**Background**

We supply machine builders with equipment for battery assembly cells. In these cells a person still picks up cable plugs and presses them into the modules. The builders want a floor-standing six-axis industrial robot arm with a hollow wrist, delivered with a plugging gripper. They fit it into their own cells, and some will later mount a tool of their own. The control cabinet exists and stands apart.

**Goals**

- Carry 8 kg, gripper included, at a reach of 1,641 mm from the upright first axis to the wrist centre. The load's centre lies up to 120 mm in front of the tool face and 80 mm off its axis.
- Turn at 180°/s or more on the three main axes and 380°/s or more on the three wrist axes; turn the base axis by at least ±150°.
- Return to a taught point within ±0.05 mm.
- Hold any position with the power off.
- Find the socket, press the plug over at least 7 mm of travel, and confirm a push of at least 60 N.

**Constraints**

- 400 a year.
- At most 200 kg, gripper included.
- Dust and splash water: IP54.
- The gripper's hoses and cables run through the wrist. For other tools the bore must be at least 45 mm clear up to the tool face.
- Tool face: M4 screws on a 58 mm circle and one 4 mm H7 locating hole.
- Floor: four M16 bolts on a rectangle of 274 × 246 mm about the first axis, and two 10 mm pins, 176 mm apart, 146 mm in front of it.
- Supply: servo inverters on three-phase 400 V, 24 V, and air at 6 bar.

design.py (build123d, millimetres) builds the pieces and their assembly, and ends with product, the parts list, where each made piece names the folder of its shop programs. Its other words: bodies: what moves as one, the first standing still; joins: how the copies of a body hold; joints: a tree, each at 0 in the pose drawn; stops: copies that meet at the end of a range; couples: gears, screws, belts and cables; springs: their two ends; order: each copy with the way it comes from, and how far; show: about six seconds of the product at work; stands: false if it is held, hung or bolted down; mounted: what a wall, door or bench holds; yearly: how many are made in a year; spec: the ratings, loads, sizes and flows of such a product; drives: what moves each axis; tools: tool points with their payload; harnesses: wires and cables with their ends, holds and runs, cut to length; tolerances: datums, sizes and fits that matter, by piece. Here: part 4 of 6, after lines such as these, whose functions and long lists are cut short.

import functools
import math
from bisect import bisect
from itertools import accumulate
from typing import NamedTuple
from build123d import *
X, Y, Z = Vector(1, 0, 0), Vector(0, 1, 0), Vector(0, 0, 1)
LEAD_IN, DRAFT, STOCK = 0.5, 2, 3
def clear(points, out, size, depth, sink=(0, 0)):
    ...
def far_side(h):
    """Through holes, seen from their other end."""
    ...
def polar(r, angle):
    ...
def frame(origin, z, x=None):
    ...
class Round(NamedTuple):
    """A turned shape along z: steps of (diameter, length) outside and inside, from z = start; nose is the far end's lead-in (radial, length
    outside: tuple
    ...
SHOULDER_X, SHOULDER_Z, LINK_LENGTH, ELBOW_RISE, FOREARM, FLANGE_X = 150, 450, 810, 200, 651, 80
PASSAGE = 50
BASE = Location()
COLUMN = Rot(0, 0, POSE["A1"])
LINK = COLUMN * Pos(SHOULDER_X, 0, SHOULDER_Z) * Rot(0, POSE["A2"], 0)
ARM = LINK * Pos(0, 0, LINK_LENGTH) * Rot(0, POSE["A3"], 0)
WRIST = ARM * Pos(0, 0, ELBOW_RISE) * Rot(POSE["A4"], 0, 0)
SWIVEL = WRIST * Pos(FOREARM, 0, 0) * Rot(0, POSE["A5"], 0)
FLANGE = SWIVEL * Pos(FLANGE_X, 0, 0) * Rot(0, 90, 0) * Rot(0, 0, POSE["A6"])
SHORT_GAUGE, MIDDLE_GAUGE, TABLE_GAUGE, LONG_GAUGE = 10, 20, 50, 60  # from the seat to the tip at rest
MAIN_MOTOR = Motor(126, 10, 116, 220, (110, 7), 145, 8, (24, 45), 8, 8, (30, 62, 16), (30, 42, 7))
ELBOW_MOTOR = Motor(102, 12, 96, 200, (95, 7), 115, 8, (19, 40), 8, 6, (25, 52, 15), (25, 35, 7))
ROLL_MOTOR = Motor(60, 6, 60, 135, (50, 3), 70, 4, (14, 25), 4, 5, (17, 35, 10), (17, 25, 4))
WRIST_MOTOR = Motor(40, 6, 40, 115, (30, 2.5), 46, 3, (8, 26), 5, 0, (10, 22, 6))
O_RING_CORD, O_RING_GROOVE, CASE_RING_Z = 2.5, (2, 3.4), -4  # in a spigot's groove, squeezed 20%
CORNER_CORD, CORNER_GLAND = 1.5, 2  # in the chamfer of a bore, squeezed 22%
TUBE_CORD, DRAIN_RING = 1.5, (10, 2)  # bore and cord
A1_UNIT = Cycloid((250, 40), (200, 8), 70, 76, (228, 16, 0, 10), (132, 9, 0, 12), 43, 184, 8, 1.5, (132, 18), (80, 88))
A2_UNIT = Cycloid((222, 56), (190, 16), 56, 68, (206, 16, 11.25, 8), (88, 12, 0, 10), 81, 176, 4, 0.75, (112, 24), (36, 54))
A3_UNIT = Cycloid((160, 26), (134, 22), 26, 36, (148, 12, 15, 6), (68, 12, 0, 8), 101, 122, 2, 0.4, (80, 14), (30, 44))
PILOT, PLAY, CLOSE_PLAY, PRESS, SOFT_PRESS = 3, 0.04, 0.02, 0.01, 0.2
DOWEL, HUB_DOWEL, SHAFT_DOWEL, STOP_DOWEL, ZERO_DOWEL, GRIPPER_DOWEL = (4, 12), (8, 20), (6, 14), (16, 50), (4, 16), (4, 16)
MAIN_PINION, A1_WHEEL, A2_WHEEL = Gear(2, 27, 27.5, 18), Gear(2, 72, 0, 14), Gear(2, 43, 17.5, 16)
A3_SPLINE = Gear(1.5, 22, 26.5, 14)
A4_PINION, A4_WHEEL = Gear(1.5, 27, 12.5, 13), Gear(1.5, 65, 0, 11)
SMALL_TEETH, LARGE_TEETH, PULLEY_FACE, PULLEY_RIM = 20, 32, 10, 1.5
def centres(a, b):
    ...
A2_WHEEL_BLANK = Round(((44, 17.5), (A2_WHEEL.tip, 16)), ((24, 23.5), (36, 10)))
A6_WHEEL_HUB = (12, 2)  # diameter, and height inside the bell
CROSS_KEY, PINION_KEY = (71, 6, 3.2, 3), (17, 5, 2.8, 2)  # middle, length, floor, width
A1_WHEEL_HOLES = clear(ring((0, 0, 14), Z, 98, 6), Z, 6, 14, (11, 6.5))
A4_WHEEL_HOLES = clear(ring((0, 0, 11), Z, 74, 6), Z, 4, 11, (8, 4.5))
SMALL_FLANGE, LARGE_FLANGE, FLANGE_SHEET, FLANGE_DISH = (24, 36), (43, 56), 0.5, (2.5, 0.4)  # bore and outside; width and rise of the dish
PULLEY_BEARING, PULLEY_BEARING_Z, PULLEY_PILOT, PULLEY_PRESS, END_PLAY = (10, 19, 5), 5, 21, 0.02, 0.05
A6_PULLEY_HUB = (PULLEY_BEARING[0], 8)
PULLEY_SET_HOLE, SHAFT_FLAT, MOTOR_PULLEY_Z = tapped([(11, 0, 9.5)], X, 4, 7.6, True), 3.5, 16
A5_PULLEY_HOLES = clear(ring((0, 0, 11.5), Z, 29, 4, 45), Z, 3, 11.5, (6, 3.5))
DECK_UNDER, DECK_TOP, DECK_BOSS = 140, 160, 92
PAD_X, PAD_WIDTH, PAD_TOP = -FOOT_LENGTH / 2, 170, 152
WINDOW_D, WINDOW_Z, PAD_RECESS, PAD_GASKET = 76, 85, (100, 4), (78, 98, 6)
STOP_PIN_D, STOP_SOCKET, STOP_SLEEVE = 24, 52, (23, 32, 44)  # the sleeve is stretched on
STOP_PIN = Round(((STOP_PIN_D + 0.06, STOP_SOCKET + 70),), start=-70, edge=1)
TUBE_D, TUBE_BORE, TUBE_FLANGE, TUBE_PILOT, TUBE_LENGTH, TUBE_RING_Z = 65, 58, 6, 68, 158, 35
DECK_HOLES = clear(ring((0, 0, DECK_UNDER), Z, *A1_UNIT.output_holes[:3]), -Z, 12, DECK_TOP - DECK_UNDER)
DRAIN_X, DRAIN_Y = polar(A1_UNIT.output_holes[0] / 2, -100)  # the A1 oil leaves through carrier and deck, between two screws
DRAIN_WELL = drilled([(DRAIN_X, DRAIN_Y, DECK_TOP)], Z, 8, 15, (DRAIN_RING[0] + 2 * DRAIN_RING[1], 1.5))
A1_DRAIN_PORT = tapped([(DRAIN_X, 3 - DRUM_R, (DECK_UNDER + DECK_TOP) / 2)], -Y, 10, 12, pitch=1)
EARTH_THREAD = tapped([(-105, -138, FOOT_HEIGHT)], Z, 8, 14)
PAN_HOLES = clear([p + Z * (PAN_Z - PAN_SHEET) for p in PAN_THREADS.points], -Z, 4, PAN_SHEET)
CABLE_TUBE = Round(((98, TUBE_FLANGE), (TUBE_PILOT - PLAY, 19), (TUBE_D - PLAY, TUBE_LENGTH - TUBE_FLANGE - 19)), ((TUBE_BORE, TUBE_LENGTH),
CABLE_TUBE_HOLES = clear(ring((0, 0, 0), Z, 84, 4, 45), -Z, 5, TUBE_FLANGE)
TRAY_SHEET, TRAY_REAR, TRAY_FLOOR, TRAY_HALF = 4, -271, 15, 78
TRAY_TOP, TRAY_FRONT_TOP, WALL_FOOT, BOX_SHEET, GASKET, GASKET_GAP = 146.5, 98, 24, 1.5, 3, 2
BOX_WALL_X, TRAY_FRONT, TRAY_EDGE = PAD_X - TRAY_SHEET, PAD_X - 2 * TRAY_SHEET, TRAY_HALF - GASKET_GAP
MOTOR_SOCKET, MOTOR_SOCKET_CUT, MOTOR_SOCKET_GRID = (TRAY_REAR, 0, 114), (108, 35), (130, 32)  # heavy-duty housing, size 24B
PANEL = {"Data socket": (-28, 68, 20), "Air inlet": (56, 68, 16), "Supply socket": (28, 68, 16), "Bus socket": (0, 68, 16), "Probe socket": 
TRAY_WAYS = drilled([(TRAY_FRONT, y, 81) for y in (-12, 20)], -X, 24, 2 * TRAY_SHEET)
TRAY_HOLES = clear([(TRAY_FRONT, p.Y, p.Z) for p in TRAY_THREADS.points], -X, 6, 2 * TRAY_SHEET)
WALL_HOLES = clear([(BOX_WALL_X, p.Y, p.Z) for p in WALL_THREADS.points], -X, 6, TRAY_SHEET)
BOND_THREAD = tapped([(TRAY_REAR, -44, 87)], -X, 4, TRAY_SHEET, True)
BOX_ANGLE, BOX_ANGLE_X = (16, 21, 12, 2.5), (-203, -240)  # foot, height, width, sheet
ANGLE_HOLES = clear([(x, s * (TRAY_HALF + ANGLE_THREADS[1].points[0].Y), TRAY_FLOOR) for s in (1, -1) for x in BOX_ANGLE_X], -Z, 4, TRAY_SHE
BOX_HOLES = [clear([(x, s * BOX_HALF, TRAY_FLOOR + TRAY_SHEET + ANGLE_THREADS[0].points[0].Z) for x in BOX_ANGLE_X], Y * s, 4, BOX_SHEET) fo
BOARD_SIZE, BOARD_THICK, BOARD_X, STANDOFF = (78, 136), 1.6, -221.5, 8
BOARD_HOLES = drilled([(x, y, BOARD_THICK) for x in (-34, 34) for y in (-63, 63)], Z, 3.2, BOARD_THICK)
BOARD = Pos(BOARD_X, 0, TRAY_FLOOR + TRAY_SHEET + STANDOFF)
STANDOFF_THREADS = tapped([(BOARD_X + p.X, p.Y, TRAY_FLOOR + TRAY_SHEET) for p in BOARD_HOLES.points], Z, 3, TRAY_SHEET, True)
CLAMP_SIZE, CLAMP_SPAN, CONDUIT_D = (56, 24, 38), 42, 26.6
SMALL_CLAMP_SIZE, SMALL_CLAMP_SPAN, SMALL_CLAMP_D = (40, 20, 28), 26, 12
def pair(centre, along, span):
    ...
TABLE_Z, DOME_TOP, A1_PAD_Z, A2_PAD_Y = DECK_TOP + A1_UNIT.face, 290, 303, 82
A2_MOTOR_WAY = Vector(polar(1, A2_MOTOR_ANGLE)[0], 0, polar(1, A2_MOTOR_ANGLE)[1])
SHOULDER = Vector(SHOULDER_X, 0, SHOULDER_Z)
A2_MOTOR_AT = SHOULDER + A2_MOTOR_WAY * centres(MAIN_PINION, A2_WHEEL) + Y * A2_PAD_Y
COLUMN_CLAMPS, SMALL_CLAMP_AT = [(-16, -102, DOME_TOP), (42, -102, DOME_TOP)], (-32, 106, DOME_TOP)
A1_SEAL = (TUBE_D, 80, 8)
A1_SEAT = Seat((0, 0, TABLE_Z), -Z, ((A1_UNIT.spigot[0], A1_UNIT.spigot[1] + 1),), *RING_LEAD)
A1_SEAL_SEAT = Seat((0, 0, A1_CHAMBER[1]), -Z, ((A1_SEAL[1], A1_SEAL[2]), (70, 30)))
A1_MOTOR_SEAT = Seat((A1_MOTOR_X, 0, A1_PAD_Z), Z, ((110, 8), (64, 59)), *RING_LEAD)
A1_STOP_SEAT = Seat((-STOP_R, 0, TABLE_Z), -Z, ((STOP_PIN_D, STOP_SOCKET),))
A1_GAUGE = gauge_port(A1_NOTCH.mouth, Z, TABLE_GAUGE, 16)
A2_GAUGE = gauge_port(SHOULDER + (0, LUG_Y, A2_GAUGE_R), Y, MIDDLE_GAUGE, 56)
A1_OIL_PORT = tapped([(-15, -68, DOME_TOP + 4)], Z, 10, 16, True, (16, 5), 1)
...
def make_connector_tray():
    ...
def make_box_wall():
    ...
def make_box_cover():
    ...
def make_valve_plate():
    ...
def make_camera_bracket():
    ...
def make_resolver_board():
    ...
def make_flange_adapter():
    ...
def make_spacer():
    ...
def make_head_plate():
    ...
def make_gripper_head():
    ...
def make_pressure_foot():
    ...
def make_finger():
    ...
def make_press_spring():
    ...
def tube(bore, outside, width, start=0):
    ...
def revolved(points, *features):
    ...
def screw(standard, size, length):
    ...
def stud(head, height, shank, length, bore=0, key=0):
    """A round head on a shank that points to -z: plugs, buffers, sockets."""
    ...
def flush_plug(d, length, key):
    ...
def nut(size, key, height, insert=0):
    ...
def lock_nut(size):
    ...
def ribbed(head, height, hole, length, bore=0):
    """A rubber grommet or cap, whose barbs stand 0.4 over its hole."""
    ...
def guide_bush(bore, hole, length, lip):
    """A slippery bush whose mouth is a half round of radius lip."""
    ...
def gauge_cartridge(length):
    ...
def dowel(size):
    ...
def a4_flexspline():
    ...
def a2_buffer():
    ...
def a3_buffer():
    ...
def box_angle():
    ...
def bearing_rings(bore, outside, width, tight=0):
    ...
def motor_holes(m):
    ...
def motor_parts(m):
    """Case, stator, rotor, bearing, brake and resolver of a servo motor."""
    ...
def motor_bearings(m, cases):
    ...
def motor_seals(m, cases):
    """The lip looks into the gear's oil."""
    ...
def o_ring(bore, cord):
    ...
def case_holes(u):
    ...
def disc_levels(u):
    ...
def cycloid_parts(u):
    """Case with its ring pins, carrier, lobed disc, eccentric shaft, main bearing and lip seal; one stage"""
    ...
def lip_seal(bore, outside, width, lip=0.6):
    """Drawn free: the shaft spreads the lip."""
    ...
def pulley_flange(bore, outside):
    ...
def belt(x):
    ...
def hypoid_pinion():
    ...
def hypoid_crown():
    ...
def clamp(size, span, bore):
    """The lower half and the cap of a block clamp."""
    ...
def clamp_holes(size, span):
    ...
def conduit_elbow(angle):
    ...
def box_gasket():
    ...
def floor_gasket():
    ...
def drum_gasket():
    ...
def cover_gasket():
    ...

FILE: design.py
def motor_socket():
    with BuildPart() as part:
        with BuildSketch():
            RectangleRounded(*SOCKET_FLANGE, 4)
        extrude(amount=4)
        with BuildSketch():
            RectangleRounded(*SOCKET_BODY, 6)
        extrude(amount=28)
        with BuildSketch(Plane.XY.offset(14)):
            RectangleRounded(SOCKET_BODY[0] - 8, MOTOR_SOCKET_CUT[1], 2)
        extrude(amount=14, mode=Mode.SUBTRACT)
        add(bores(SOCKET_HOLES), mode=Mode.SUBTRACT)
        with BuildSketch():
            RectangleRounded(*SOCKET_FRAME, 2)
        extrude(amount=-SOCKET_INSERT)
        with Locations([(x, 0, 15) for x in SOCKET_MODULES]):
            Box(SOCKET_MODULE[0] - 0.4, SOCKET_MODULE[1], 4)
        with Locations([(x, y, 19) for x, y in SOCKET_PINS + SOCKET_EARTHS]):
            Cylinder(SOCKET_CONTACT[0] / 2, 12)
    return part.part


def unit_holes(name):
    return clear([p + Z * UNIT_FOOT for p in UNIT_STUDS[name].points], Z, 4, UNIT_FOOT)

def plate_unit(name):
    u, v, a, b, height = PLATE_UNITS[name]
    with BuildPart() as part:
        with BuildSketch(Plane.XY.offset(PLATE_SHEET)):
            with Locations((u, v)):
                RectangleRounded(a, b, 3)
        extrude(amount=UNIT_FOOT)
        with BuildSketch(Plane.XY.offset(PLATE_SHEET)):
            with Locations((u, v)):
                RectangleRounded(a - 22 * (a > b), b - 22 * (a < b), 3)
        extrude(amount=height)
        chamfer(part.edges().group_by(Axis.Z)[-1], 1.5)
        top = PLATE_SHEET + height
        if name == "Cable duct":
            add(block((u - a / 2, u + a / 2), (v - b / 2 + 2, v + b / 2 - 2), (PLATE_SHEET + UNIT_FOOT, top - 2)), mode=Mode.SUBTRACT)
            with Locations((u, v, top - 13)):
                with GridLocations(12.5, 0, 17, 1):
                    Box(5, b, 16, mode=Mode.SUBTRACT)
        if name == "Valve terminal":
            add(block((u + SOLENOID[0], u + a), (v - b, v + b), (PLATE_SHEET + MANIFOLD_TOP, top)), mode=Mode.SUBTRACT)  # the manifold, in front of the supply head
            for p in pair((u + a / 2, v - 11, PLATE_SHEET + 12), Y, 16):  # silencers
                add(frame(p, X) * round_piece(Round(((12, 4), (10, 14)), grooves=((8, 1, 9), (12, 1, 9)))))
            with Locations((u, v, PLATE_SHEET + MANIFOLD_TOP - 4)):  # grooves of the manifold's profile
                with GridLocations(0, b - 22, 1, 2):
                    Box(a, 3, 2.5, mode=Mode.SUBTRACT)
        if name == "Bus coupler":
            count, pitch = COUPLER_MODULES
            with Locations((u, v, top)):
                with GridLocations(0, pitch, 1, count - 1):  # joints between the modules
                    Box(a, 2.5, 2 * (height - 14), mode=Mode.SUBTRACT)
                with GridLocations(0, pitch, 1, count):  # lamps
                    with GridLocations(0, 5, 1, 4):
                        Box(4, 2.5, 2, mode=Mode.SUBTRACT)
            with Locations((u, v, top - 26)):
                with GridLocations(a, pitch, 2, count):  # cooling ribs
                    with GridLocations(0, 5, 1, 4):
                        Box(4, 2.2, 26, mode=Mode.SUBTRACT)
                with GridLocations(0, b - 22, 1, 2):  # sunk end panels, with the heads of the tie rods
                    Box(a - 12, 3, 34, mode=Mode.SUBTRACT)
                    with GridLocations(20, 0, 2, 1):
                        Cylinder(3.5, 3, rotation=(90, 0, 0))
            with BuildSketch(Plane.XY.offset(top - 8)):  # seam of the socket blocks
                with Locations((u, v)):
                    Rectangle(a, b)
                    RectangleRounded(a - 2, b - 24, 2, mode=Mode.SUBTRACT)
            extrude(amount=1, mode=Mode.SUBTRACT)
        for du, dv, d in PORTS.get(name, ()):
            add(rod((u + du, v + dv, top - 1), Z, d, PORT_RISE + 1))
            add(rod((u + du, v + dv, top + PORT_RISE), -Z, d - 4, 2), mode=Mode.SUBTRACT)
        add(bores(unit_holes(name)), mode=Mode.SUBTRACT)
    return part.part


def valve_parts():
    """A valve with its two push-in fittings, and its solenoid with the manual override."""
    made = []
    for first, last, height in (VALVE, SOLENOID):
        with BuildPart() as part:
            add(block((first, last), (-VALVE_WIDTH / 2, VALVE_WIDTH / 2), (0, height)))
            chamfer(part.edges().group_by(Axis.Z)[-1], 1)
            if made:
                add(rod(((first + last) / 2, 0, height), Z, 4, 1.5))
            else:
                add([Pos(u, 0, height) * tube(5, 9, PORT_RISE) for u in VALVE_PORTS])
        made.append(part.part)
    return made


def camera_parts():
    """Connector cap, and ribbed body with its lens hood."""
    cap_length, body_length, hood_length = CAMERA_LENGTHS
    with BuildPart() as cap:
        with BuildSketch(Plane.XY.offset(CAMERA_TOP)):
            with Locations((CAMERA_X, 0)):
                RectangleRounded(CAMERA_SIDE, CAMERA_SIDE, 3)
        extrude(amount=cap_length)
        add([rod(p, Z, 13, 10) for p in CAMERA_PORTS])
        with BuildSketch(Plane.XY.offset(CAMERA_TOP)):  # four sunk screw heads
            with Locations((CAMERA_X, 0)):
                with GridLocations(CAMERA_SIDE - 8, CAMERA_SIDE - 8, 2, 2):
                    Circle(2.6)
                    Circle(2.1, mode=Mode.SUBTRACT)
                    RegularPolygon(1.1, 6)
        extrude(amount=1.5, mode=Mode.SUBTRACT)
    with BuildPart() as part:
        with BuildSketch(Plane.XY.offset(CAMERA_TOP + cap_length)):
            with Locations((CAMERA_X, 0)):
                RectangleRounded(CAMERA_SIDE, CAMERA_SIDE, 3)
        extrude(amount=body_length)
        with BuildSketch(Plane.XY.offset(CAMERA_TOP + cap_length + body_length)):  # the hood stands proud, but for the bracket's side
            with Locations((CAMERA_X - 1, 0)):
                RectangleRounded(CAMERA_SIDE + 1, CAMERA_SIDE + 2, 4)
        extrude(amount=hood_length)
        fillet(part.edges().group_by(Axis.Z)[-1], 2)
        with Locations((CAMERA_X, 0, CAMERA_TOP + cap_length + body_length + 5)):  # latch slots
            with GridLocations(0, CAMERA_SIDE + 2, 1, 2):
                Box(24, 3, 3, mode=Mode.SUBTRACT)
        with Locations((CAMERA_X, 0, CAMERA_TOP + cap_length + body_length / 2)):
            with GridLocations(4.5, CAMERA_SIDE, 8, 2):
                Box(2, 4, body_length, mode=Mode.SUBTRACT)
        add(rod((CAMERA_X, 0, CAMERA_TOP + sum(CAMERA_LENGTHS)), -Z, 30, 3), mode=Mode.SUBTRACT)
        add(bores(CAMERA_THREADS), mode=Mode.SUBTRACT)
    return cap.part, part.part


def cylinder_parts():
    """Barrel, and piston with its guide rods and yoke."""
    piston = CYLINDER_TOP + 18
    with BuildPart() as barrel:
        with BuildSketch(Plane.XY.offset(CYLINDER_TOP)):
            RectangleRounded(CYLINDER_SIDE, CYLINDER_SIDE, 5)
            with PolarLocations(CYLINDER_SIDE / 2, 3, 90, 270):  # sensor slots
                Rectangle(4, 6, mode=Mode.SUBTRACT)
        extrude(amount=CYLINDER_END - CYLINDER_TOP)
        add([rod(p, -X, 8, 9) for p in CYLINDER_PORTS])
        add([rod((0, 0, piston), Z, 20, 8 + STROKE), rod((0, 0, piston), Z, 10, 60), *(rod((0, y, piston), Z, 5, 60) for y in (-13, 13)), *bores(CYLINDER_THREADS, CYLINDER_PIN)], mode=Mode.SUBTRACT)
        add(dowel_slot((0, STACK_PINS[1], CYLINDER_TOP), Z * CYLINDER_PIN.depth), mode=Mode.SUBTRACT)
    with BuildPart() as slide:
        with BuildSketch(Plane.XY.offset(YOKE_TOP)):
            RectangleRounded(CYLINDER_SIDE, CYLINDER_SIDE, 5)
        extrude(amount=YOKE_END - YOKE_TOP)
        add([rod((0, 0, piston), Z, 19.9, 8), rod((0, 0, piston), Z, 9.9, YOKE_TOP - piston), *(rod((0, y, YOKE_TOP), -Z, 4.9, 34) for y in (-13, 13))])
        add(bores(YOKE_THREADS, YOKE_PINS), mode=Mode.SUBTRACT)
    return barrel.part, slide.part


def jaw_unit_parts():
    """Body of the parallel gripper, and one base jaw, whose foot runs in a closed guide."""
    (length, width, height), end = JAW_UNIT, HEAD_UNDER + JAW_UNIT[2]
    with BuildPart() as case:
        add(block((-length / 2, length / 2), (-width / 2, width / 2), (HEAD_UNDER, end)))
        add([rod(p, -X, 5, 5) for p in JAW_PORTS])
        for s in (1, -1):
            add([block((s * (2.5 - JAW_TRAVEL), s * 7.5), (-y, y), zs) for y, zs in ((4.05, (end - 5.05, end - 1.95)), (2.05, (end - 3, end)))], mode=Mode.SUBTRACT)
        add(bores(JAW_UNIT_STUDS), mode=Mode.SUBTRACT)
    with BuildPart() as jaw:
        add([block((2.5, 7.5), (-4, 4), (end - 5, end - 2)), block((2.5, 7.5), (-2, 2), (end - 3, end + 1)), block((2.5, length / 2), (-5.5, 5.5), (end + 0.1, end + 7))])
        add(bores(JAW_THREADS), mode=Mode.SUBTRACT)
    return case.part, jaw.part


def point(place, p=(0, 0, 0)):
    return (place * Pos(Vector(p))).position


def way(place, v):
    return point(place, v) - point(place)


def turn(angle):
    return Rot(0, 0, angle % 360)


OVER = Rot(180, 0, 0)


class Stage:
    """The places of a cycloidal reducer's parts."""

    def __init__(self, unit, case, carrier):
        lead = way(case.inverse() * carrier, X)
        slow = math.degrees(math.atan2(lead.Y, lead.X))
        self.unit, self.case, self.carrier, self.fast = unit, case, carrier, -unit.lobes * slow
        self.crank = case * turn(self.fast)
        self.discs = [case * turn(a) * Pos(*polar(unit.throw, self.fast), z) * turn(slow) for a, z in zip((0, 180), disc_levels(unit))]
        self.bearings = [case * Pos(0, 0, z) for z in (1 - unit.spigot[1], unit.length - 16)]
        self.seal = case * Pos(0, 0, unit.length - 6)


A1 = Stage(A1_UNIT, COLUMN * frame(A1_SEAT.mouth, -Z, -X), frame(A1_SEAT.mouth, -Z, X))
A2 = Stage(A2_UNIT, COLUMN * frame(SHOULDER, -Y, A2_MOTOR_WAY), LINK * frame((0, 0, 0), -Y, X))
A3 = Stage(A3_UNIT, ARM * frame(A3_SEAT.mouth, -Y, X), LINK * frame((0, ARM_RIGHT, LINK_LENGTH), -Y, X))
MAIN_MOTORS = [COLUMN * frame(A1_MOTOR_SEAT.mouth, -Z, -X), COLUMN * frame(A2_MOTOR_AT, -Y, -X)]
MAIN_ROTORS = [s.case * Pos(centres(MAIN_PINION, g), 0, z) * turn(-s.fast * g.teeth / MAIN_PINION.teeth) for s, g, z in ((A1, A1_WHEEL, TABLE_Z - A1_PAD_Z), (A2, A2_WHEEL, -A2_PAD_Y))]
A1_WHEEL_AT, A2_WHEEL_AT = A1.crank * Pos(0, 0, A1_WHEEL_Z) * OVER, A2.crank * Pos(0, 0, A2_WHEEL_Z) * OVER
A3_MOTOR = ARM * frame((0, A3_PAD_Y, 0), -Y, X)
A3_ROTOR = A3_MOTOR * turn(A3.fast)
A4_CASE, A4_OUTPUT = ARM * frame(A4_SEAT.mouth, X, -Z), WRIST * frame((CASE_FRONT, 0, 0), X, Y)
A4_WHEEL_AT = A4_CASE * Pos(0, 0, A4_WHEEL_Z) * OVER
A4_MOTOR, A4_ROTOR = (ARM * frame(A4_MOTOR_SEAT.mouth, X, x) for x in (Y, -Z))
SHAFT = WRIST * frame((A4_OUTPUT_X, 0, 0), X, Y)
DRUMS = [ARM * Pos(CASE_STEP, 0, ELBOW_RISE) * Rot(a, 0, 0) for a in (0, 180)]
END_PLATE_AT = WRIST * frame(WRIST_SEAT.mouth, -X, Y)
WRIST_MOTORS = [WRIST * frame(seat, -Y, X) for seat in MOTOR_SEATS]
BELTS = [WRIST * frame(seat - Y * (MOTOR_PULLEY_Z + 0.5), -Y, (FOREARM - seat.X, 0, -seat.Z)) for seat in MOTOR_SEATS]
A5_CASE, A5_OUTPUT = WRIST * frame(A5_SEAT.mouth, Y, X), SWIVEL * frame((0, A5_SEAT_Y, 0), Y, X)
A5_PULLEY, A6_PULLEY = WRIST * frame((FOREARM, A5_BELT_Y, 0), -Y, X), SWIVEL * frame((0, A6_BELT_Y, 0), -Y, (HYPOID_X, 0, HYPOID_Z))
CROSS_SHAFT, HYPOID = (SWIVEL * frame((x, GEAR_POCKET_Y + SMALL_BEARING[2], z), -Y, (HYPOID_X, 0, HYPOID_Z)) for x, z, _ in GEAR_POCKET)
PINION_BEARINGS, PINION_CAP_AT = [HYPOID, HYPOID * Pos(0, 0, PINION_PAIR) * OVER], HYPOID * Pos(0, 0, PINION_STACK)
TUBE_AT, STOP_PIN_AT = Pos(0, 0, DECK_UNDER - TUBE_FLANGE), COLUMN * Pos(A1_STOP_SEAT.mouth)
A5_STOP_AT = WRIST * frame(A5_STOP_HOLE.points[0] - Y * A5_STOP_SOCKET, Y)
A3_BUFFERS = [LINK * frame((s * A3_LUG_HALF, A3_BUFFER_Y, A3_LUG_Z), X * s, Z) for s in (1, -1)]
BOX_ANGLES = [Pos(x, s * TRAY_HALF, TRAY_FLOOR + TRAY_SHEET) * turn(90 - 90 * s) for s in (1, -1) for x in BOX_ANGLE_X]
LINER_AT, RETAINER_AT = WRIST * frame(LINER_SEAT.mouth, X, Y), SWIVEL * frame((A6_BEARING_X, 0, 0), X, Y)
END_WASHERS = {  # bore, outside, thickness, and places
    8: ((8.4, 32, 3), [*(at * Pos(0, 0, MAIN_PINION.start + MAIN_PINION.width) for at in MAIN_ROTORS), A2_WHEEL_AT * Pos(0, 0, A2_WHEEL_BLANK.inside[0][1])]),
    6: ((6.4, 26, 3), [A3_ROTOR * Pos(0, 0, A3_SPLINE.start + A3_SPLINE.width)]),
    5: ((5.3, 20, 2), [A4_ROTOR * Pos(0, 0, A4_PINION.start + A4_PINION.width)]),
    3: ((3.2, 14, 1), [A6_PULLEY * Pos(0, 0, A6_PULLEY_HUB[1])]),
}
CLAMPS = [*(COLUMN * Pos(c) for c in COLUMN_CLAMPS), *(LINK * at * frame((0, 0, 0), -Y, X) for at in LINK_CLAMPS)]
SMALL_CLAMP = COLUMN * Pos(SMALL_CLAMP_AT)
PLATE_FITTING = PLATE * frame(PLATE_INLET.points[0], -Z, -Y)
ARM_FITTING = ARM * frame(CONDUIT_PORT.points[0] + Y * CONDUIT_PORT.sink[1], -Y, X) * turn(ARM_SWIVEL)
BUSHES = [ARM * frame(WRIST_WAY.points[0], -X), WRIST * frame(WRIST_INLET.points[0], -X), ARM * frame(far_side(WRIST_WAY).points[0], X)]
NECK_BUSH = ARM * frame(far_side(CONDUIT_WAY).points[0], Y)
TRAY_BUSH, TOOL_BUSH = (frame(p, -X) for p in TRAY_WAYS.points)
VALVES = [PLATE * Pos(*PLATE_UNITS["Valve terminal"][:2]) * Pos(0, v, PLATE_SHEET + MANIFOLD_TOP) for v in VALVE_STATIONS]
MOTOR_SOCKET_AT = frame(MOTOR_SOCKET, -X, Y)
PANEL_AT = {name: frame((TRAY_REAR, y, z), -X, Y) for name, (y, z, _) in PANEL.items()}
JAWS = [GRIPPER * turn(a) for a in (0, 180)]
GUIDES = [GRIPPER * Pos(0, y, 0) for y in (-GUIDE_Y, GUIDE_Y)]


def seats(places, *patterns):
    """Where heads bear in these holes."""
    return [at * frame(p - h.out * h.sink[1], h.out) for at in (places if isinstance(places, list) else [places]) for h in patterns for p in h.points]


EARTH_WASHER_AT, EARTH_WASHER = seats(BASE, far_side(BOND_THREAD))[0], (4.3, 8, 1)
LINK_STUD_AT, LINK_STUD_COLLAR = seats(LINK, LINK_EARTH_THREAD)[0], 14
SEAM_NUTS = [DRUMS[0] * frame(p, Y, Z) for p in SEAM_HOLES.points]
TENSION_WASHERS = [at * Pos(0, 0, MOTOR_PLATE[2]) for at in seats(WRIST, *MOTOR_SEAT_THREADS)]

# Screws of the reducers and wheels are class 12.9; every screw in metal goes in with medium thread locker.
CAP, BUTTON, SUNK = "ISO4762", "ISO7380", "ISO10642"
SCREWS = {  # standard, size, length, places, and the bodies that share them evenly
    "A1 carrier screw": (CAP, 12, 35, seats(BASE, DECK_HOLES), ["base"]),
    "Tube screw": (CAP, 5, 14, seats(TUBE_AT, CABLE_TUBE_HOLES), ["base"]),
    "Pan screw": (BUTTON, 4, 10, seats(BASE, PAN_HOLES), ["base"]),
    "Tray screw": (CAP, 6, 16, seats(BASE, TRAY_HOLES), ["base"]),
    "Wall screw": (CAP, 6, 12, seats(BASE, WALL_HOLES), ["base"]),
    "Angle screw": (BUTTON, 4, 8, seats(BASE, ANGLE_HOLES), ["base"]),
    "Socket screw": (CAP, 4, 8, seats(MOTOR_SOCKET_AT, SOCKET_HOLES), ["base"]),
    "Board screw": (CAP, 3, 6, seats(BOARD, BOARD_HOLES), ["base"]),
    "Earth screw": (CAP, 4, 5, [EARTH_WASHER_AT * Pos(0, 0, EARTH_WASHER[2])], ["base"]),
    "Box screw": (BUTTON, 4, 6, seats(BASE, *BOX_HOLES), ["base"]),
    "A1 case screw": (CAP, 10, 60, seats(A1.case, case_holes(A1_UNIT)), ["column"]),
    "A1 wheel screw": (CAP, 6, 16, seats(A1_WHEEL_AT, A1_WHEEL_HOLES), ["A1 input"]),
    "A2 case screw": (CAP, 8, 70, seats(A2.case, case_holes(A2_UNIT)), ["column"]),
    "Main motor screw": (CAP, 8, 22, seats(MAIN_MOTORS, motor_holes(MAIN_MOTOR)), ["column"]),
    "End screw M8": (CAP, 8, 20, [at * Pos(0, 0, 3) for at in END_WASHERS[8][1]], ["A1 rotor", "A2 rotor", "A2 input"]),
    "Clamp screw": (CAP, 5, 40, seats(CLAMPS, clamp_holes(CLAMP_SIZE, CLAMP_SPAN)), ["column"] * 2 + ["link arm"] * 3),
    "Small clamp screw": (CAP, 5, 30, seats(SMALL_CLAMP, clamp_holes(SMALL_CLAMP_SIZE, SMALL_CLAMP_SPAN)), ["column"]),
    "A2 carrier screw": (CAP, 10, 40, seats(LINK * Pos(0, -CLAMP_RINGS[0][2], 0), LINK_HOLES[0]), ["link arm"]),
    "A3 carrier screw": (CAP, 8, 40, seats(LINK * Pos(0, -CLAMP_RINGS[1][2], 0), LINK_HOLES[1]), ["link arm"]),
    "Buffer screw": (CAP, 4, 12, seats(A3_BUFFERS, A3_BUFFER_HOLES), ["link arm"]),
    "A3 case screw": (CAP, 6, 40, seats(A3.case, case_holes(A3_UNIT)), ["arm"]),
    "A3 motor screw": (CAP, 8, 25, seats(A3_MOTOR, motor_holes(ELBOW_MOTOR)), ["arm"]),
    "End screw M6": (CAP, 6, 16, [END_WASHERS[6][1][0] * Pos(0, 0, 3)], ["A3 input"]),
    "A4 case screw": (CAP, 4, 22, seats(A4_CASE, A4_CASE_HOLES), ["arm"]),
    "A4 wheel screw": (CAP, 4, 12, seats(A4_WHEEL_AT, A4_WHEEL_HOLES), ["A4 input"]),
    "A4 motor screw": (CAP, 4, 12, seats(A4_MOTOR, motor_holes(ROLL_MOTOR)), ["arm"]),
    "End screw M5": (CAP, 5, 12, [END_WASHERS[5][1][0] * Pos(0, 0, 2)], ["A4 rotor"]),
    "Guard screw": (BUTTON, 3, 20, seats(A4_CASE, GUARD_HOLES), ["arm"]),
    "Drum screw": (BUTTON, 4, 10, seats(DRUMS, SLEEVE_HOLES), ["arm"]),
    "Seam screw": (CAP, 3, 12, seats(DRUMS[1], SEAM_HOLES), ["arm"]),
    "Plate screw": (CAP, 6, 16, seats(PLATE, PLATE_HOLES), ["arm"]),
    "Shaft screw": (CAP, 6, 20, seats(SHAFT, far_side(SHAFT_HOLES)), ["wrist"]),
    "Wrist screw": (CAP, 6, 25, seats(WRIST * Pos(WRIST_RING[2], 0, 0), far_side(WRIST_HOLES)), ["wrist"]),
    "End plate screw": (BUTTON, 4, 12, seats(END_PLATE_AT, END_PLATE_HOLES), ["wrist"]),
    "Wrist motor screw": (CAP, 3, 10, seats(WRIST_MOTORS, motor_holes(WRIST_MOTOR)), ["wrist"]),
    "Tension screw": (CAP, 4, 12, [at * Pos(0, 0, 1) for at in TENSION_WASHERS], ["wrist"]),
    "A5 case screw": (CAP, 3, 14, seats(A5_CASE, A5_CASE_HOLES), ["wrist"]),
    "A5 pulley screw": (CAP, 3, 14, seats(A5_PULLEY, A5_PULLEY_HOLES), ["A5 input"]),
    "End screw M3": (BUTTON, 3, 8, [END_WASHERS[3][1][0] * Pos(0, 0, 1)], ["cross shaft"]),
    "Cover screw": (CAP, 4, 25, seats(WRIST, COVER_HOLES), ["wrist"]),
    "Liner screw": (BUTTON, 4, 10, seats(LINER_AT, LINER_HOLES), ["wrist"]),
    "Hood screw": (CAP, 4, 10, seats(WRIST, HOOD_HOLES), ["wrist"]),
    "Hub screw": (CAP, 4, 12, seats(SWIVEL, HUB_HOLES), ["swivel"]),
    "Nose screw": (CAP, 4, 12, seats(SWIVEL, HUB_NOSE_HOLES), ["swivel"]),
    "Cheek screw": (CAP, 5, 20, seats(SWIVEL, CHEEK_HOLES), ["swivel"]),
    "Sleeve screw": (BUTTON, 3, 8, seats(HYPOID, PINION_SLEEVE_HOLES), ["swivel"]),
    "Pinion screw": (SUNK, 3, 10, [PINION_CAP_AT * Pos(PINION_CAP_SEAT.mouth)], ["A6 input"]),
    "Retainer screw": (CAP, 3, 12, seats(RETAINER_AT, RETAINER_HOLES), ["swivel"]),
    "Crown screw": (CAP, 4, 12, seats(FLANGE, CROWN_HOLES), ["flange"]),
    "Adapter screw": (CAP, 4, 12, seats(FLANGE, ADAPTER_HOLES), ["flange"]),
    "Cylinder screw": (CAP, 5, 60, seats(FLANGE, ADAPTER_TIES), ["flange"]),
    "Camera screw": (CAP, 4, 10, seats(GRIPPER, CAMERA_HOLES), ["flange"]),
    "Head screw": (CAP, 4, 18, seats(GRIPPER, HEAD_HOLES), ["ram"]),
    "Jaw unit screw": (CAP, 2.5, 10, seats(GRIPPER, JAW_UNIT_HOLES), ["ram"]),
    "Finger screw": (CAP, 2.5, 6, seats(JAWS, FINGER_HOLES), ["jaw 1", "jaw 2"]),
}


def grooved(spigot, z, *places):
    return spigot - 2 * O_RING_GROOVE[0], O_RING_CORD, [at * Pos(0, 0, z) for at in places]

O_RINGS = {  # bore, cord and places: with the shaft seals they close the oil chambers of A1 to A4
    "Main O-ring": grooved(MAIN_MOTOR.spigot[0], MAIN_MOTOR.spigot[1] / 2, *MAIN_MOTORS),
    "A3 O-ring": grooved(ELBOW_MOTOR.spigot[0], ELBOW_MOTOR.spigot[1] / 2, A3_MOTOR),
    **{f"A{k} case O-ring": grooved(stage.unit.spigot[0], CASE_RING_Z, stage.case) for k, stage in enumerate((A1, A2, A3), 1)},
    "A4 case O-ring": grooved(A4_SEAT.steps[0][0], CASE_RING_Z, A4_CASE),
    "A4 O-ring": (ROLL_MOTOR.spigot[0], CORNER_CORD, [A4_MOTOR * Pos(0, 0, 0.3 * CORNER_GLAND)]),
    "Tube O-ring": (CABLE_TUBE.grooves[0][2], TUBE_CORD, [TUBE_AT * Pos(0, 0, TUBE_RING_Z)]),
    "Drain O-ring": (*DRAIN_RING, [Pos(DRAIN_X, DRAIN_Y, DECK_TOP - DRAIN_WELL.sink[1] / 2)]),
}


def o_rings(name):
    return [at * o_ring(*O_RINGS[name][:2]) for at in O_RINGS[name][2]]


def screws(name):
    return [at * screw(*SCREWS[name][:3]) for at in SCREWS[name][3]]


if __name__ == "__main__":
    main, elbow, roll, wrist = map(motor_parts, (MAIN_MOTOR, ELBOW_MOTOR, ROLL_MOTOR, WRIST_MOTOR))
    a1, a2, a3 = map(cycloid_parts, (A1_UNIT, A2_UNIT, A3_UNIT))
    pinion, drum_half, motor_plate, motor_pulley, finger = make_main_pinion(), make_drum_half(), make_motor_plate(), make_motor_pulley(), make_finger()
    (camera_cap, camera), (barrel, piston), (jaw_unit, jaw), (valve, solenoid) = camera_parts(), cylinder_parts(), jaw_unit_parts(), valve_parts()
    small_rings, pinion_rings, pulley_rings, flange_rings = bearing_rings(*SMALL_BEARING, PRESS), bearing_rings(*PINION_BEARING), bearing_rings(*PULLEY_BEARING), (tube(70, 77.9, 8), tube(78, 86, 8))
    conduit_clamp, cable_clamp, panel_nut = clamp(CLAMP_SIZE, CLAMP_SPAN, CONDUIT_D), clamp(SMALL_CLAMP_SIZE, SMALL_CLAMP_SPAN, SMALL_CLAMP_D), Pos(0, 0, -TRAY_SHEET - LOCK_NUT)
    assembly = Compound(children=[
        BASE * make_base(),  # Base-1
        TUBE_AT * make_cable_tube(),  # Cable tube-1
        *[TUBE_AT * at * guide_bush(TUBE_BORE - 5, TUBE_BORE, 14, 3.5) for at in (OVER, Pos(0, 0, TUBE_LENGTH))],  # Tube bush
        BASE * make_cable_pan(),  # Cable pan-1
        BASE * make_connector_tray(),  # Connector tray-1
        BASE * make_box_wall(),  # Box wall-1
        BASE * make_box_cover(),  # Box cover-1
        *[Plane.YZ.offset(x) * box_gasket() for x in (TRAY_REAR, BOX_WALL_X)],  # Box gasket
        *[Pos(0, s * (TRAY_EDGE + GASKET / 2), 0) * floor_gasket() for s in (1, -1)],  # Floor gasket
        *[at * box_angle() for at in BOX_ANGLES],  # Box angle
        frame((PAD_X + PAD_RECESS[1], 0, WINDOW_Z), -X) * tube(*PAD_GASKET),  # Pad gasket-1
        BOARD * make_resolver_board(),  # Resolver board-1
        *[at * revolved([(0, -4), (1.5, -4), (1.5, 0), (2.75, 0), (2.75, STANDOFF), (0, STANDOFF)], STANDOFF_THREAD) for at in seats(BASE, STANDOFF_THREADS)],  # Standoff
        MOTOR_SOCKET_AT * motor_socket(),  # Motor socket-1
        PANEL_AT["Data socket"] * stud(26, 20, 20, PANEL_SHANK, key=14),  # Data socket-1
        PANEL_AT["Air inlet"] * stud(20, 14, 16, PANEL_SHANK, 6),  # Air inlet-1
        PANEL_AT["Supply socket"] * stud(19, 13, 16, PANEL_SHANK, key=10),  # Panel socket-1
        PANEL_AT["Bus socket"] * stud(19, 11, 16, PANEL_SHANK, key=10),  # Bus socket-1
        PANEL_AT["Probe socket"] * stud(19, 9, 16, PANEL_SHANK, key=6),  # Probe socket-1
        PANEL_AT["Data socket"] * panel_nut * lock_nut(20),  # Lock nut M20-1
        *[at * panel_nut * lock_nut(16) for name, at in PANEL_AT.items() if PANEL[name][2] == 16],  # Lock nut M16
        seats(BASE, EARTH_THREAD)[0] * revolved([(0, -12), (4, -12), (4, 0), (7.5, 0), (7.5, 6), (4, 6), (4, 22), (0, 22)]),  # Earth stud-1
        COLUMN * make_column(),  # Column-1
        COLUMN * Pos(A1_SEAL_SEAT.mouth) * lip_seal(*A1_SEAL),  # Tube seal-1
        STOP_PIN_AT * make_stop_pin(),  # Stop pin-1
        STOP_PIN_AT * Pos(0, 0, STOP_PIN.start + 1) * tube(*STOP_SLEEVE),  # A1 buffer-1
        seats(COLUMN, A1_GAUGE[0])[0] * gauge_cartridge(TABLE_GAUGE),  # Table gauge cartridge-1
        seats(COLUMN, A2_GAUGE[0])[0] * gauge_cartridge(MIDDLE_GAUGE),  # Column gauge cartridge-1
        *[at * gauge_cartridge(LONG_GAUGE) for at in seats(ARM, A3_GAUGE[0], A4_GAUGE[0])],  # Arm gauge cartridge
        *[at * stud(14, 3, 10, 8, key=5) for at in seats(COLUMN, A1_OIL_PORT, A2_OIL_PORTS) + seats(ARM, A3_OIL_PORTS, A4_OIL_PORTS)],  # Oil plug
        seats(BASE, A1_DRAIN_PORT)[0] * flush_plug(10, 8, 5),  # Drain plug-1
        A1.case * a1["case"],  # A1 reducer case-1
        A1.carrier * a1["carrier"],  # A1 reducer carrier-1
        A1.crank * a1["crank"],  # A1 eccentric shaft-1
        *[at * a1["disc"] for at in A1.discs],  # A1 cycloid disc
        *[at * a1["bearing"] for at in A1.bearings],  # A1 main bearing
        A1.seal * a1["seal"],  # A1 output seal-1
        A2.case * a2["case"],  # A2 reducer case-1
        A2.carrier * a2["carrier"],  # A2 reducer carrier-1
        A2.crank * a2["crank"],  # A2 eccentric shaft-1
        *[at * a2["disc"] for at in A2.discs],  # A2 cycloid disc
        *[at * a2["bearing"] for at in A2.bearings],  # A2 main bearing
        A2.seal * a2["seal"],  # A2 output seal-1
        A3.case * a3["case"],  # A3 reducer case-1
        A3.carrier * a3["carrier"],  # A3 reducer carrier-1
        A3.crank * a3["crank"],  # A3 eccentric shaft-1
        *[at * a3["disc"] for at in A3.discs],  # A3 cycloid disc
        *[at * a3["bearing"] for at in A3.bearings],  # A3 main bearing
        A3.seal * a3["seal"],  # A3 output seal-1
        A1_WHEEL_AT * make_a1_wheel(),  # A1 wheel-1
        A2_WHEEL_AT * make_a2_wheel(),  # A2 wheel-1
        *[at * pinion for at in MAIN_ROTORS],  # Main pinion
        *[at * main["case"] for at in MAIN_MOTORS],  # Main motor case
        *[at * main["stator"] for at in MAIN_MOTORS],  # Main motor stator
        *[at * main["rotor"] for at in MAIN_ROTORS],  # Main motor rotor
        *[at * main["brake"] for at in MAIN_MOTORS],  # Main motor brake
        *[at * main["resolver"] for at in MAIN_MOTORS],  # Main motor resolver
        *[at * main["bearing"] for at in motor_bearings(MAIN_MOTOR, MAIN_MOTORS)],  # Main motor bearing
        *motor_seals(MAIN_MOTOR, MAIN_MOTORS),  # Main motor seal
        *o_rings("Main O-ring"),  # Main O-ring
        *o_rings("Tube O-ring"),  # Tube O-ring
        *o_rings("Drain O-ring"),  # Drain O-ring
        *o_rings("A1 case O-ring"),  # A1 case O-ring
        *o_rings("A2 case O-ring"),  # A2 case O-ring
        LINK * make_link_arm(),  # Link arm-1
        *[at * a2_buffer() for at in seats(LINK, *BUFFER_THREADS)],  # A2 buffer
        *[at * a3_buffer() for at in A3_BUFFERS],  # A3 buffer
        *[at * Pos(0, 0, -HUB_DOWEL[1] / 2) * dowel(HUB_DOWEL) for at in seats(LINK, LINK_PINS)],  # Hub dowel
        LINK * frame((0, RECESS_Y, 0), -Y, X) * make_a2_clamp_ring(),  # A2 clamp ring-1
        LINK * frame((0, RECESS_Y, LINK_LENGTH), -Y, X) * make_a3_clamp_ring(),  # A3 clamp ring-1
        LINK * frame(CAP_SEAT.mouth, Y) * Pos(0, 0, -CAP_SEAT.steps[0][1]) * ribbed(69, 3, CAP_SEAT.steps[1][0], 8),  # Core cap-1
        LINK_STUD_AT * revolved([(0, -9), (2.5, -9), (2.5, 0), (6, 0), (6, LINK_STUD_COLLAR), (2.5, LINK_STUD_COLLAR), (2.5, 24), (0, 24)]),  # Link earth stud-1
        LINK_STUD_AT * Pos(0, 0, LINK_STUD_COLLAR) * nut(5, 8, 4.7, 1.5),  # Link earth nut-1
        *[at * conduit_clamp[0] for at in CLAMPS],  # Conduit clamp
        *[at * conduit_clamp[1] for at in CLAMPS],  # Conduit clamp cap
        SMALL_CLAMP * cable_clamp[0],  # Cable clamp-1
        SMALL_CLAMP * cable_clamp[1],  # Cable clamp cap-1
        ARM * make_arm_housing(),  # Arm housing-1
        A3_ROTOR * make_a3_input_shaft(),  # A3 input shaft-1
        A3_MOTOR * elbow["case"],  # A3 motor case-1
        A3_MOTOR * elbow["stator"],  # A3 motor stator-1
        A3_ROTOR * elbow["rotor"],  # A3 motor rotor-1
        A3_MOTOR * elbow["brake"],  # A3 motor brake-1
        A3_MOTOR * elbow["resolver"],  # A3 motor resolver-1
        *[at * elbow["bearing"] for at in motor_bearings(ELBOW_MOTOR, [A3_MOTOR])],  # A3 motor bearing
        *motor_seals(ELBOW_MOTOR, [A3_MOTOR]),  # A3 motor seal
        *o_rings("A3 O-ring"),  # A3 O-ring
        *o_rings("A3 case O-ring"),  # A3 case O-ring
        *o_rings("A4 O-ring"),  # A4 O-ring
        *o_rings("A4 case O-ring"),  # A4 case O-ring
        A4_MOTOR * roll["case"],  # A4 motor case-1
        A4_MOTOR * roll["stator"],  # A4 motor stator-1
        A4_ROTOR * roll["rotor"],  # A4 motor rotor-1
        A4_MOTOR * roll["brake"],  # A4 motor brake-1
        A4_MOTOR * roll["resolver"],  # A4 motor resolver-1
        *[at * roll["bearing"] for at in motor_bearings(ROLL_MOTOR, [A4_MOTOR])],  # A4 motor bearing
        *motor_seals(ROLL_MOTOR, [A4_MOTOR]),  # A4 motor seal
        A4_ROTOR * make_a4_pinion(),  # A4 pinion-1
        A4_WHEEL_AT * make_a4_wheel(),  # A4 wheel-1
        A4_CASE * round_piece(A4_SPLINE, A4_CASE_HOLES, A4_GUARD_THREADS),  # A4 circular spline-1
        A4_OUTPUT * a4_flexspline(),  # A4 flexspline-1
        A4_CASE * round_piece(A4_GENERATOR, A4_INPUT_THREADS),  # A4 wave generator-1
        A4_CASE * tube(A4_OUTPUT_D + PLAY, 100, 9, 10),  # A4 crossed roller bearing-1
        A4_CASE * tube(62 + PLAY, *A4_SPLINE.inside[0], A4_SPLINE.start),  # A4 input bearing-1
        A4_CASE * Pos(0, 0, 19) * lip_seal(A4_OUTPUT_D, 100, 5),  # A4 output seal-1
        ARM * frame((CASE_REAR + A4_SEAL[2], 0, ELBOW_RISE), -X) * lip_seal(*A4_SEAL),  # A4 rear seal-1
        A4_CASE * make_coil_guard(),  # Coil guard-1
        SHAFT * make_hollow_shaft(),  # Hollow shaft-1
        *[at * Pos(0, 0, SHAFT_PIN_OUT - SHAFT_DOWEL[1]) * dowel(SHAFT_DOWEL) for at in seats(SHAFT, *SHAFT_PINS)],  # Shaft dowel
        *[at * drum_half for at in DRUMS],  # Drum half
        *[at * drum_gasket() for at in DRUMS],  # Drum gasket
        DRUMS[0] * frame((SLEEVE_GROOVE, 0, 0), X) * lip_seal(*DRUM_SEAL),  # Drum seal-1
        END_PLATE_AT * make_drum_end_plate(),  # Drum end plate-1
        PLATE_FITTING * conduit_elbow(PLATE_BEND),  # Conduit elbow-1
        ARM_FITTING * conduit_elbow(ARM_BEND),  # Conduit fitting-1
        PLATE_FITTING * Pos(0, 0, -PLATE_SHEET - LOCK_NUT) * lock_nut(25),  # Lock nut M25-1
        *[at * ribbed(19, 2, WRIST_INLET.d, 10, 10.5) for at in BUSHES],  # Cable bush
        NECK_BUSH * ribbed(28, 3, CONDUIT_WAY.d, 10, 14),  # Neck bush-1
        TRAY_BUSH * ribbed(28, 3, TRAY_WAYS.d, 8, 17),  # Tray bush-1
        TOOL_BUSH * ribbed(28, 3, TRAY_WAYS.d, 8, 12.5),  # Tool line bush-1
        WRIST * make_wrist_body(),  # Wrist body-1
        WRIST * make_belt_cover(),  # Belt cover-1
        WRIST * make_wrist_hood(),  # Wrist hood-1
        LINER_AT * make_cable_liner(),  # Cable liner-1
        *[WRIST * frame((WRIST_REAR + WRIST_BOSS[1], 0, 0), X, Y * s) * make_wrist_clamp_ring() for s in (1, -1)],  # Wrist clamp ring
        WRIST * cover_gasket(),  # Cover gasket-1
        WRIST * frame((0, WRIST_LEFT + THIN_GASKET, 0), -Y, X) * make_hood_gasket(),  # Hood gasket-1
        LINER_AT * tube(PASSAGE, PASSAGE + 2 * LINER_WALL, THIN_GASKET, -LINER_LENGTH - THIN_GAP),  # Liner gasket-1
        *[at * motor_plate for at in WRIST_MOTORS],  # Motor plate
        *[at * tube(4.3, 9, 1) for at in TENSION_WASHERS],  # Tension washer
        *[at * wrist["case"] for at in WRIST_MOTORS],  # Wrist motor case
        *[at * wrist["stator"] for at in WRIST_MOTORS],  # Wrist motor stator
        *[at * wrist["rotor"] for at in WRIST_MOTORS],  # Wrist motor rotor
        *[at * wrist["brake"] for at in WRIST_MOTORS],  # Wrist motor brake
        *[at * wrist["resolver"] for at in WRIST_MOTORS],  # Wrist motor resolver
        *[at * wrist["bearing"] for at in motor_bearings(WRIST_MOTOR, WRIST_MOTORS)],  # Wrist motor bearing
        *[at * motor_pulley for at in WRIST_MOTORS],  # Motor pulley
        *[at * frame((SHAFT_FLAT + 6, 0, PULLEY_SET_HOLE.points[0].Z), X) * tube(0, 4, 6, -6) for at in WRIST_MOTORS],  # Set screw
        BELTS[0] * belt(WRIST_MOTOR_X[0]),  # A5 belt-1
        BELTS[1] * belt(WRIST_MOTOR_X[1]),  # A6 belt-1
        A5_PULLEY * make_a5_pulley(),  # A5 pulley-1
        A6_PULLEY * make_a6_pulley(),  # A6 pulley-1
        A5_PULLEY * Pos(0, 0, PULLEY_BEARING_Z) * pulley_rings[0],  # Pulley bearing inner-1
        A5_PULLEY * Pos(0, 0, PULLEY_BEARING_Z) * pulley_rings[1],  # Pulley bearing outer-1
        A6_PULLEY * OVER * tube(*PULLEY_SPACER),  # Pulley shim-1
        *[at * Pos(0, 0, MOTOR_PULLEY_Z + PULLEY_FACE) * pulley_flange(*SMALL_FLANGE) for at in WRIST_MOTORS],  # Small pulley flange
        *[at * OVER * pulley_flange(*LARGE_FLANGE) for at in (A5_PULLEY, A6_PULLEY)],  # Large pulley flange
        A5_CASE * round_piece(A5_SPLINE, A5_CASE_HOLES),  # A5 circular spline-1
        A5_OUTPUT * revolved(A5_FLEXSPLINE, A5_OUTPUT_THREADS),  # A5 flexspline-1
        A5_CASE * round_piece(A5_GENERATOR, A5_INPUT_THREADS),  # A5 wave generator-1
        A5_CASE * tube(A5_OUTPUT_D + PLAY, 66, 6, 2),  # A5 crossed roller bearing-1
        A5_CASE * tube(36 + PLAY, 46, 3.8, A5_SPLINE.start + 3),  # A5 input bearing-1
        A5_CASE * Pos(0, 0, A5_SPLINE.start + 3) * OVER * lip_seal(36, 46, 3),  # A5 input seal-1
        A5_STOP_AT * dowel(STOP_DOWEL),  # A5 stop pin-1
        A5_STOP_AT * tube(*A5_SLEEVE, STOP_DOWEL[1] - A5_SLEEVE[2]),  # A5 buffer-1
        seats(WRIST, A5_ZERO_HOLE)[0] * Pos(0, 0, -ZERO_DOWEL[1] / 2) * dowel(ZERO_DOWEL),  # A5 zero pin-1
        A5_CASE * Pos(0, 0, 8) * lip_seal(A5_OUTPUT_D, 66, 4),  # A5 output seal-1
        SWIVEL * make_hub_plate(),  # Hub plate-1
        SWIVEL * make_swivel_housing(),  # Swivel housing-1
        *[at * Pos(0, 0, -5) * dowel(DOWEL) for at in seats(SWIVEL, CHEEK_PINS) + seats(FLANGE, TOOL_PIN, FLANGE_PIN)],  # Dowel
        *[at * stud(10, 3, 6, 6, key=3) for at in seats(SWIVEL, GREASE_PORT, POCKET_PORT)],  # Grease plug
        *[at * gauge_cartridge(SHORT_GAUGE) for at in seats(SWIVEL, A5_GAUGE[0], A6_GAUGE[0])],  # Gauge cartridge
        SWIVEL * frame((SWIVEL_BUSH_X, 0, 0), -X) * guide_bush(PASSAGE, A6_SEAT.steps[-1][0], 4.5, 3),  # Swivel bush-1
        SWIVEL * frame((0, CHEEK_OUTER - LEAD_IN, 0), -Y) * lip_seal(*CROSS_SEAL, 0.4),  # Cross shaft seal-1
        CROSS_SHAFT * make_cross_shaft(),  # Cross shaft-1
        CROSS_SHAFT * parallel_key(*CROSS_KEY),  # Key-1
        HYPOID * parallel_key(*PINION_KEY),  # Pinion key-1
        HYPOID * hypoid_pinion(),  # Hypoid pinion-1
        HYPOID * Pos(0, 0, PINION_WHEEL_Z) * make_a6_wheel(),  # A6 wheel-1
        HYPOID * make_pinion_sleeve(),  # Pinion sleeve-1
        HYPOID * tube(PINION_BEARING[0], A6_WHEEL_HUB[0], SHIM, -SHIM),  # Pinion shim-1
        HYPOID * tube(PINION_SHOULDER, PINION_BEARING[1] - 0.2, SHIM, PINION_PAIR),  # Preload shim-1
        PINION_CAP_AT * make_pinion_cap(),  # Pinion cap-1
        *[at * pinion_rings[0] for at in PINION_BEARINGS],  # Pinion bearing inner
        *[at * pinion_rings[1] for at in PINION_BEARINGS],  # Pinion bearing outer
        CROSS_SHAFT * small_rings[0],  # Small bearing inner-1
        CROSS_SHAFT * small_rings[1],  # Small bearing outer-1
        FLANGE * hypoid_crown(),  # Hypoid crown-1
        FLANGE * tube(A6_BEARING[0], A6_SEAL[0], SHIM, CROWN_BACK),  # Crown shim-1
        RETAINER_AT * OVER * flange_rings[0],  # A6 bearing inner-1
        RETAINER_AT * OVER * flange_rings[1],  # A6 bearing outer-1
        RETAINER_AT * make_bearing_retainer(),  # Bearing retainer-1
        RETAINER_AT * Pos(0, 0, RETAINER.inside[0][1]) * lip_seal(*A6_SEAL),  # A6 front seal-1

        SWIVEL * frame((SWIVEL_FRONT - A6_SEAT.steps[1][1], 0, 0), -X) * lip_seal(*A6_REAR_SEAL),  # A6 rear seal-1
        FLANGE * make_tool_flange(),  # Tool flange-1
        PLATE * make_valve_plate(),  # Valve plate-1
        PLATE * plate_unit("IO module"),  # IO module-1
        PLATE * plate_unit("Bus coupler"),  # Bus coupler-1
        PLATE * plate_unit("Valve terminal"),  # Valve terminal-1
        *[at * valve for at in VALVES],  # Valve
        *[at * solenoid for at in VALVES],  # Valve solenoid
        PLATE * plate_unit("Cable duct"),  # Cable duct-1
        FLANGE * make_flange_adapter(),  # Flange adapter-1
        FLANGE * Pos(far_side(ADAPTER_WAY).points[0]) * guide_bush(ADAPTER_WAY.d - 4, ADAPTER_WAY.d, ADAPTER_THICK - LEAD_IN, 1.5),  # Flange bush-1
        *[at * Pos(0, 0, -depth) * dowel(GRIPPER_DOWEL) for holes, depth in zip((*SPACER_PINS, HEAD_PINS), (10.5, 7.5, 6)) for at in seats(GRIPPER, holes)],  # Gripper dowel
        GRIPPER * make_spacer(),  # Spacer-1
        GRIPPER * make_camera_bracket(),  # Camera bracket-1
        GRIPPER * camera,  # Camera-1
        GRIPPER * camera_cap,  # Camera cap-1
        GRIPPER * barrel,  # Cylinder barrel-1
        GRIPPER * piston,  # Cylinder piston-1
        GRIPPER * make_head_plate(),  # Head plate-1
        GRIPPER * make_gripper_head(),  # Gripper head-1
        GRIPPER * make_pressure_foot(),  # Pressure foot-1
        *[at * Pos(0, 0, GUIDE_SEAT) * round_piece(GUIDE_SCREW) for at in GUIDES],  # Guide screw
        *[at * Pos(0, 0, HEAD_UNDER) * make_press_spring() for at in GUIDES],  # Press spring
        GRIPPER * jaw_unit,  # Jaw unit-1
        *[at * jaw for at in JAWS],  # Base jaw
        *[at * finger for at in JAWS],  # Finger
        GRIPPER * Pos(SENSOR_THREAD.points[0]) * tube(0, 4, SENSOR_LENGTH),  # End sensor-1
        GRIPPER * Pos(0, SENSOR_Y, HEAD_UNDER) * nut(4, 7, 2),  # Sensor nut-1
        seats(GRIPPER, PLUNGER_THREAD)[0] * revolved([(0, -10), (2, -10), (2, 3), (1.2, 3), (1.2, 10), (0, 10)]),  # Lock plunger-1
        *[at * tube(*END_WASHERS[8][0]) for at in END_WASHERS[8][1]],  # End washer M8
        *[at * tube(*END_WASHERS[6][0]) for at in END_WASHERS[6][1]],  # End washer M6
        *[at * tube(*END_WASHERS[5][0]) for at in END_WASHERS[5][1]],  # End washer M5
        *[at * tube(*END_WASHERS[3][0]) for at in END_WASHERS[3][1]],  # End washer M3
        *screws("A1 carrier screw"),  # A1 carrier screw
        *screws("Tube screw"),  # Tube screw
        *screws("Pan screw"),  # Pan screw
        *screws("Tray screw"),  # Tray screw
        *screws("Wall screw"),  # Wall screw
        *screws("Angle screw"),  # Angle screw
        *screws("Socket screw"),  # Socket screw
        *screws("Board screw"),  # Board screw
        EARTH_WASHER_AT * tube(*EARTH_WASHER),  # Earth lock washer-1
        *screws("Earth screw"),  # Earth screw
        *screws("Box screw"),  # Box screw
        *screws("A1 case screw"),  # A1 case screw
        *screws("A1 wheel screw"),  # A1 wheel screw
        *screws("A2 case screw"),  # A2 case screw
        *screws("Main motor screw"),  # Main motor screw
        *screws("End screw M8"),  # End screw M8
        *screws("Clamp screw"),  # Clamp screw
        *screws("Small clamp screw"),  # Small clamp screw
        *screws("A2 carrier screw"),  # A2 carrier screw
        *screws("A3 carrier screw"),  # A3 carrier screw
        *screws("Buffer screw"),  # Buffer screw
        *screws("A3 case screw"),  # A3 case screw
        *screws("A3 motor screw"),  # A3 motor screw
        *screws("End screw M6"),  # End screw M6
        *screws("A4 case screw"),  # A4 case screw
        *screws("A4 wheel screw"),  # A4 wheel screw
        *screws("A4 motor screw"),  # A4 motor screw
        *screws("End screw M5"),  # End screw M5
        *screws("Guard screw"),  # Guard screw
        *screws("Drum screw"),  # Drum screw
        *screws("Seam screw"),  # Seam screw
        *[at * nut(3, 5.5, 2.4, 1.6) for at in SEAM_NUTS],  # Seam nut
        *screws("Plate screw"),  # Plate screw
        *[at * Pos(0, 0, -PLATE_SHEET) * tube(0, 4, 15) for at in seats(PLATE, *UNIT_STUDS.values())],  # Unit stud
        *[at * nut(4, 7, 3.2, 1.8) for at in seats(PLATE, *map(unit_holes, PLATE_UNITS))],  # Unit nut
        *screws("Shaft screw"),  # Shaft screw
        *screws("Wrist screw"),  # Wrist screw
        *screws("End plate screw"),  # End plate screw
        *screws("Wrist motor screw"),  # Wrist motor screw
        *screws("Tension screw"),  # Tension screw
        *screws("A5 case screw"),  # A5 case screw
        *screws("A5 pulley screw"),  # A5 pulley screw
        *screws("End screw M3"),  # End screw M3
        *screws("Cover screw"),  # Cover screw
        *screws("Liner screw"),  # Liner screw
        *screws("Hood screw"),  # Hood screw
        *screws("Hub screw"),  # Hub screw
        *screws("Nose screw"),  # Nose screw
        *screws("Cheek screw"),  # Cheek screw
        *screws("Sleeve screw"),  # Sleeve screw
        *screws("Pinion screw"),  # Pinion screw
        *screws("Retainer screw"),  # Retainer screw
        *screws("Crown screw"),  # Crown screw
        *screws("Adapter screw"),  # Adapter screw
        *screws("Cylinder screw"),  # Cylinder screw
        *screws("Camera screw"),  # Camera screw
        *screws("Head screw"),  # Head screw
        *screws("Jaw unit screw"),  # Jaw unit screw
        *screws("Finger screw"),  # Finger screw
    ])


# ---- Pieces
ORANGE, BLACK, GREY = "#f2581c paint", "#1d1d1f paint", "#55575a paint"
CASTING, WROUGHT, SHEET_ALLOY, GEAR_STEEL = "aluminium A356", "aluminium 6061-T6", "aluminium 5052-H32", "case-hardening steel 16MnCr5"
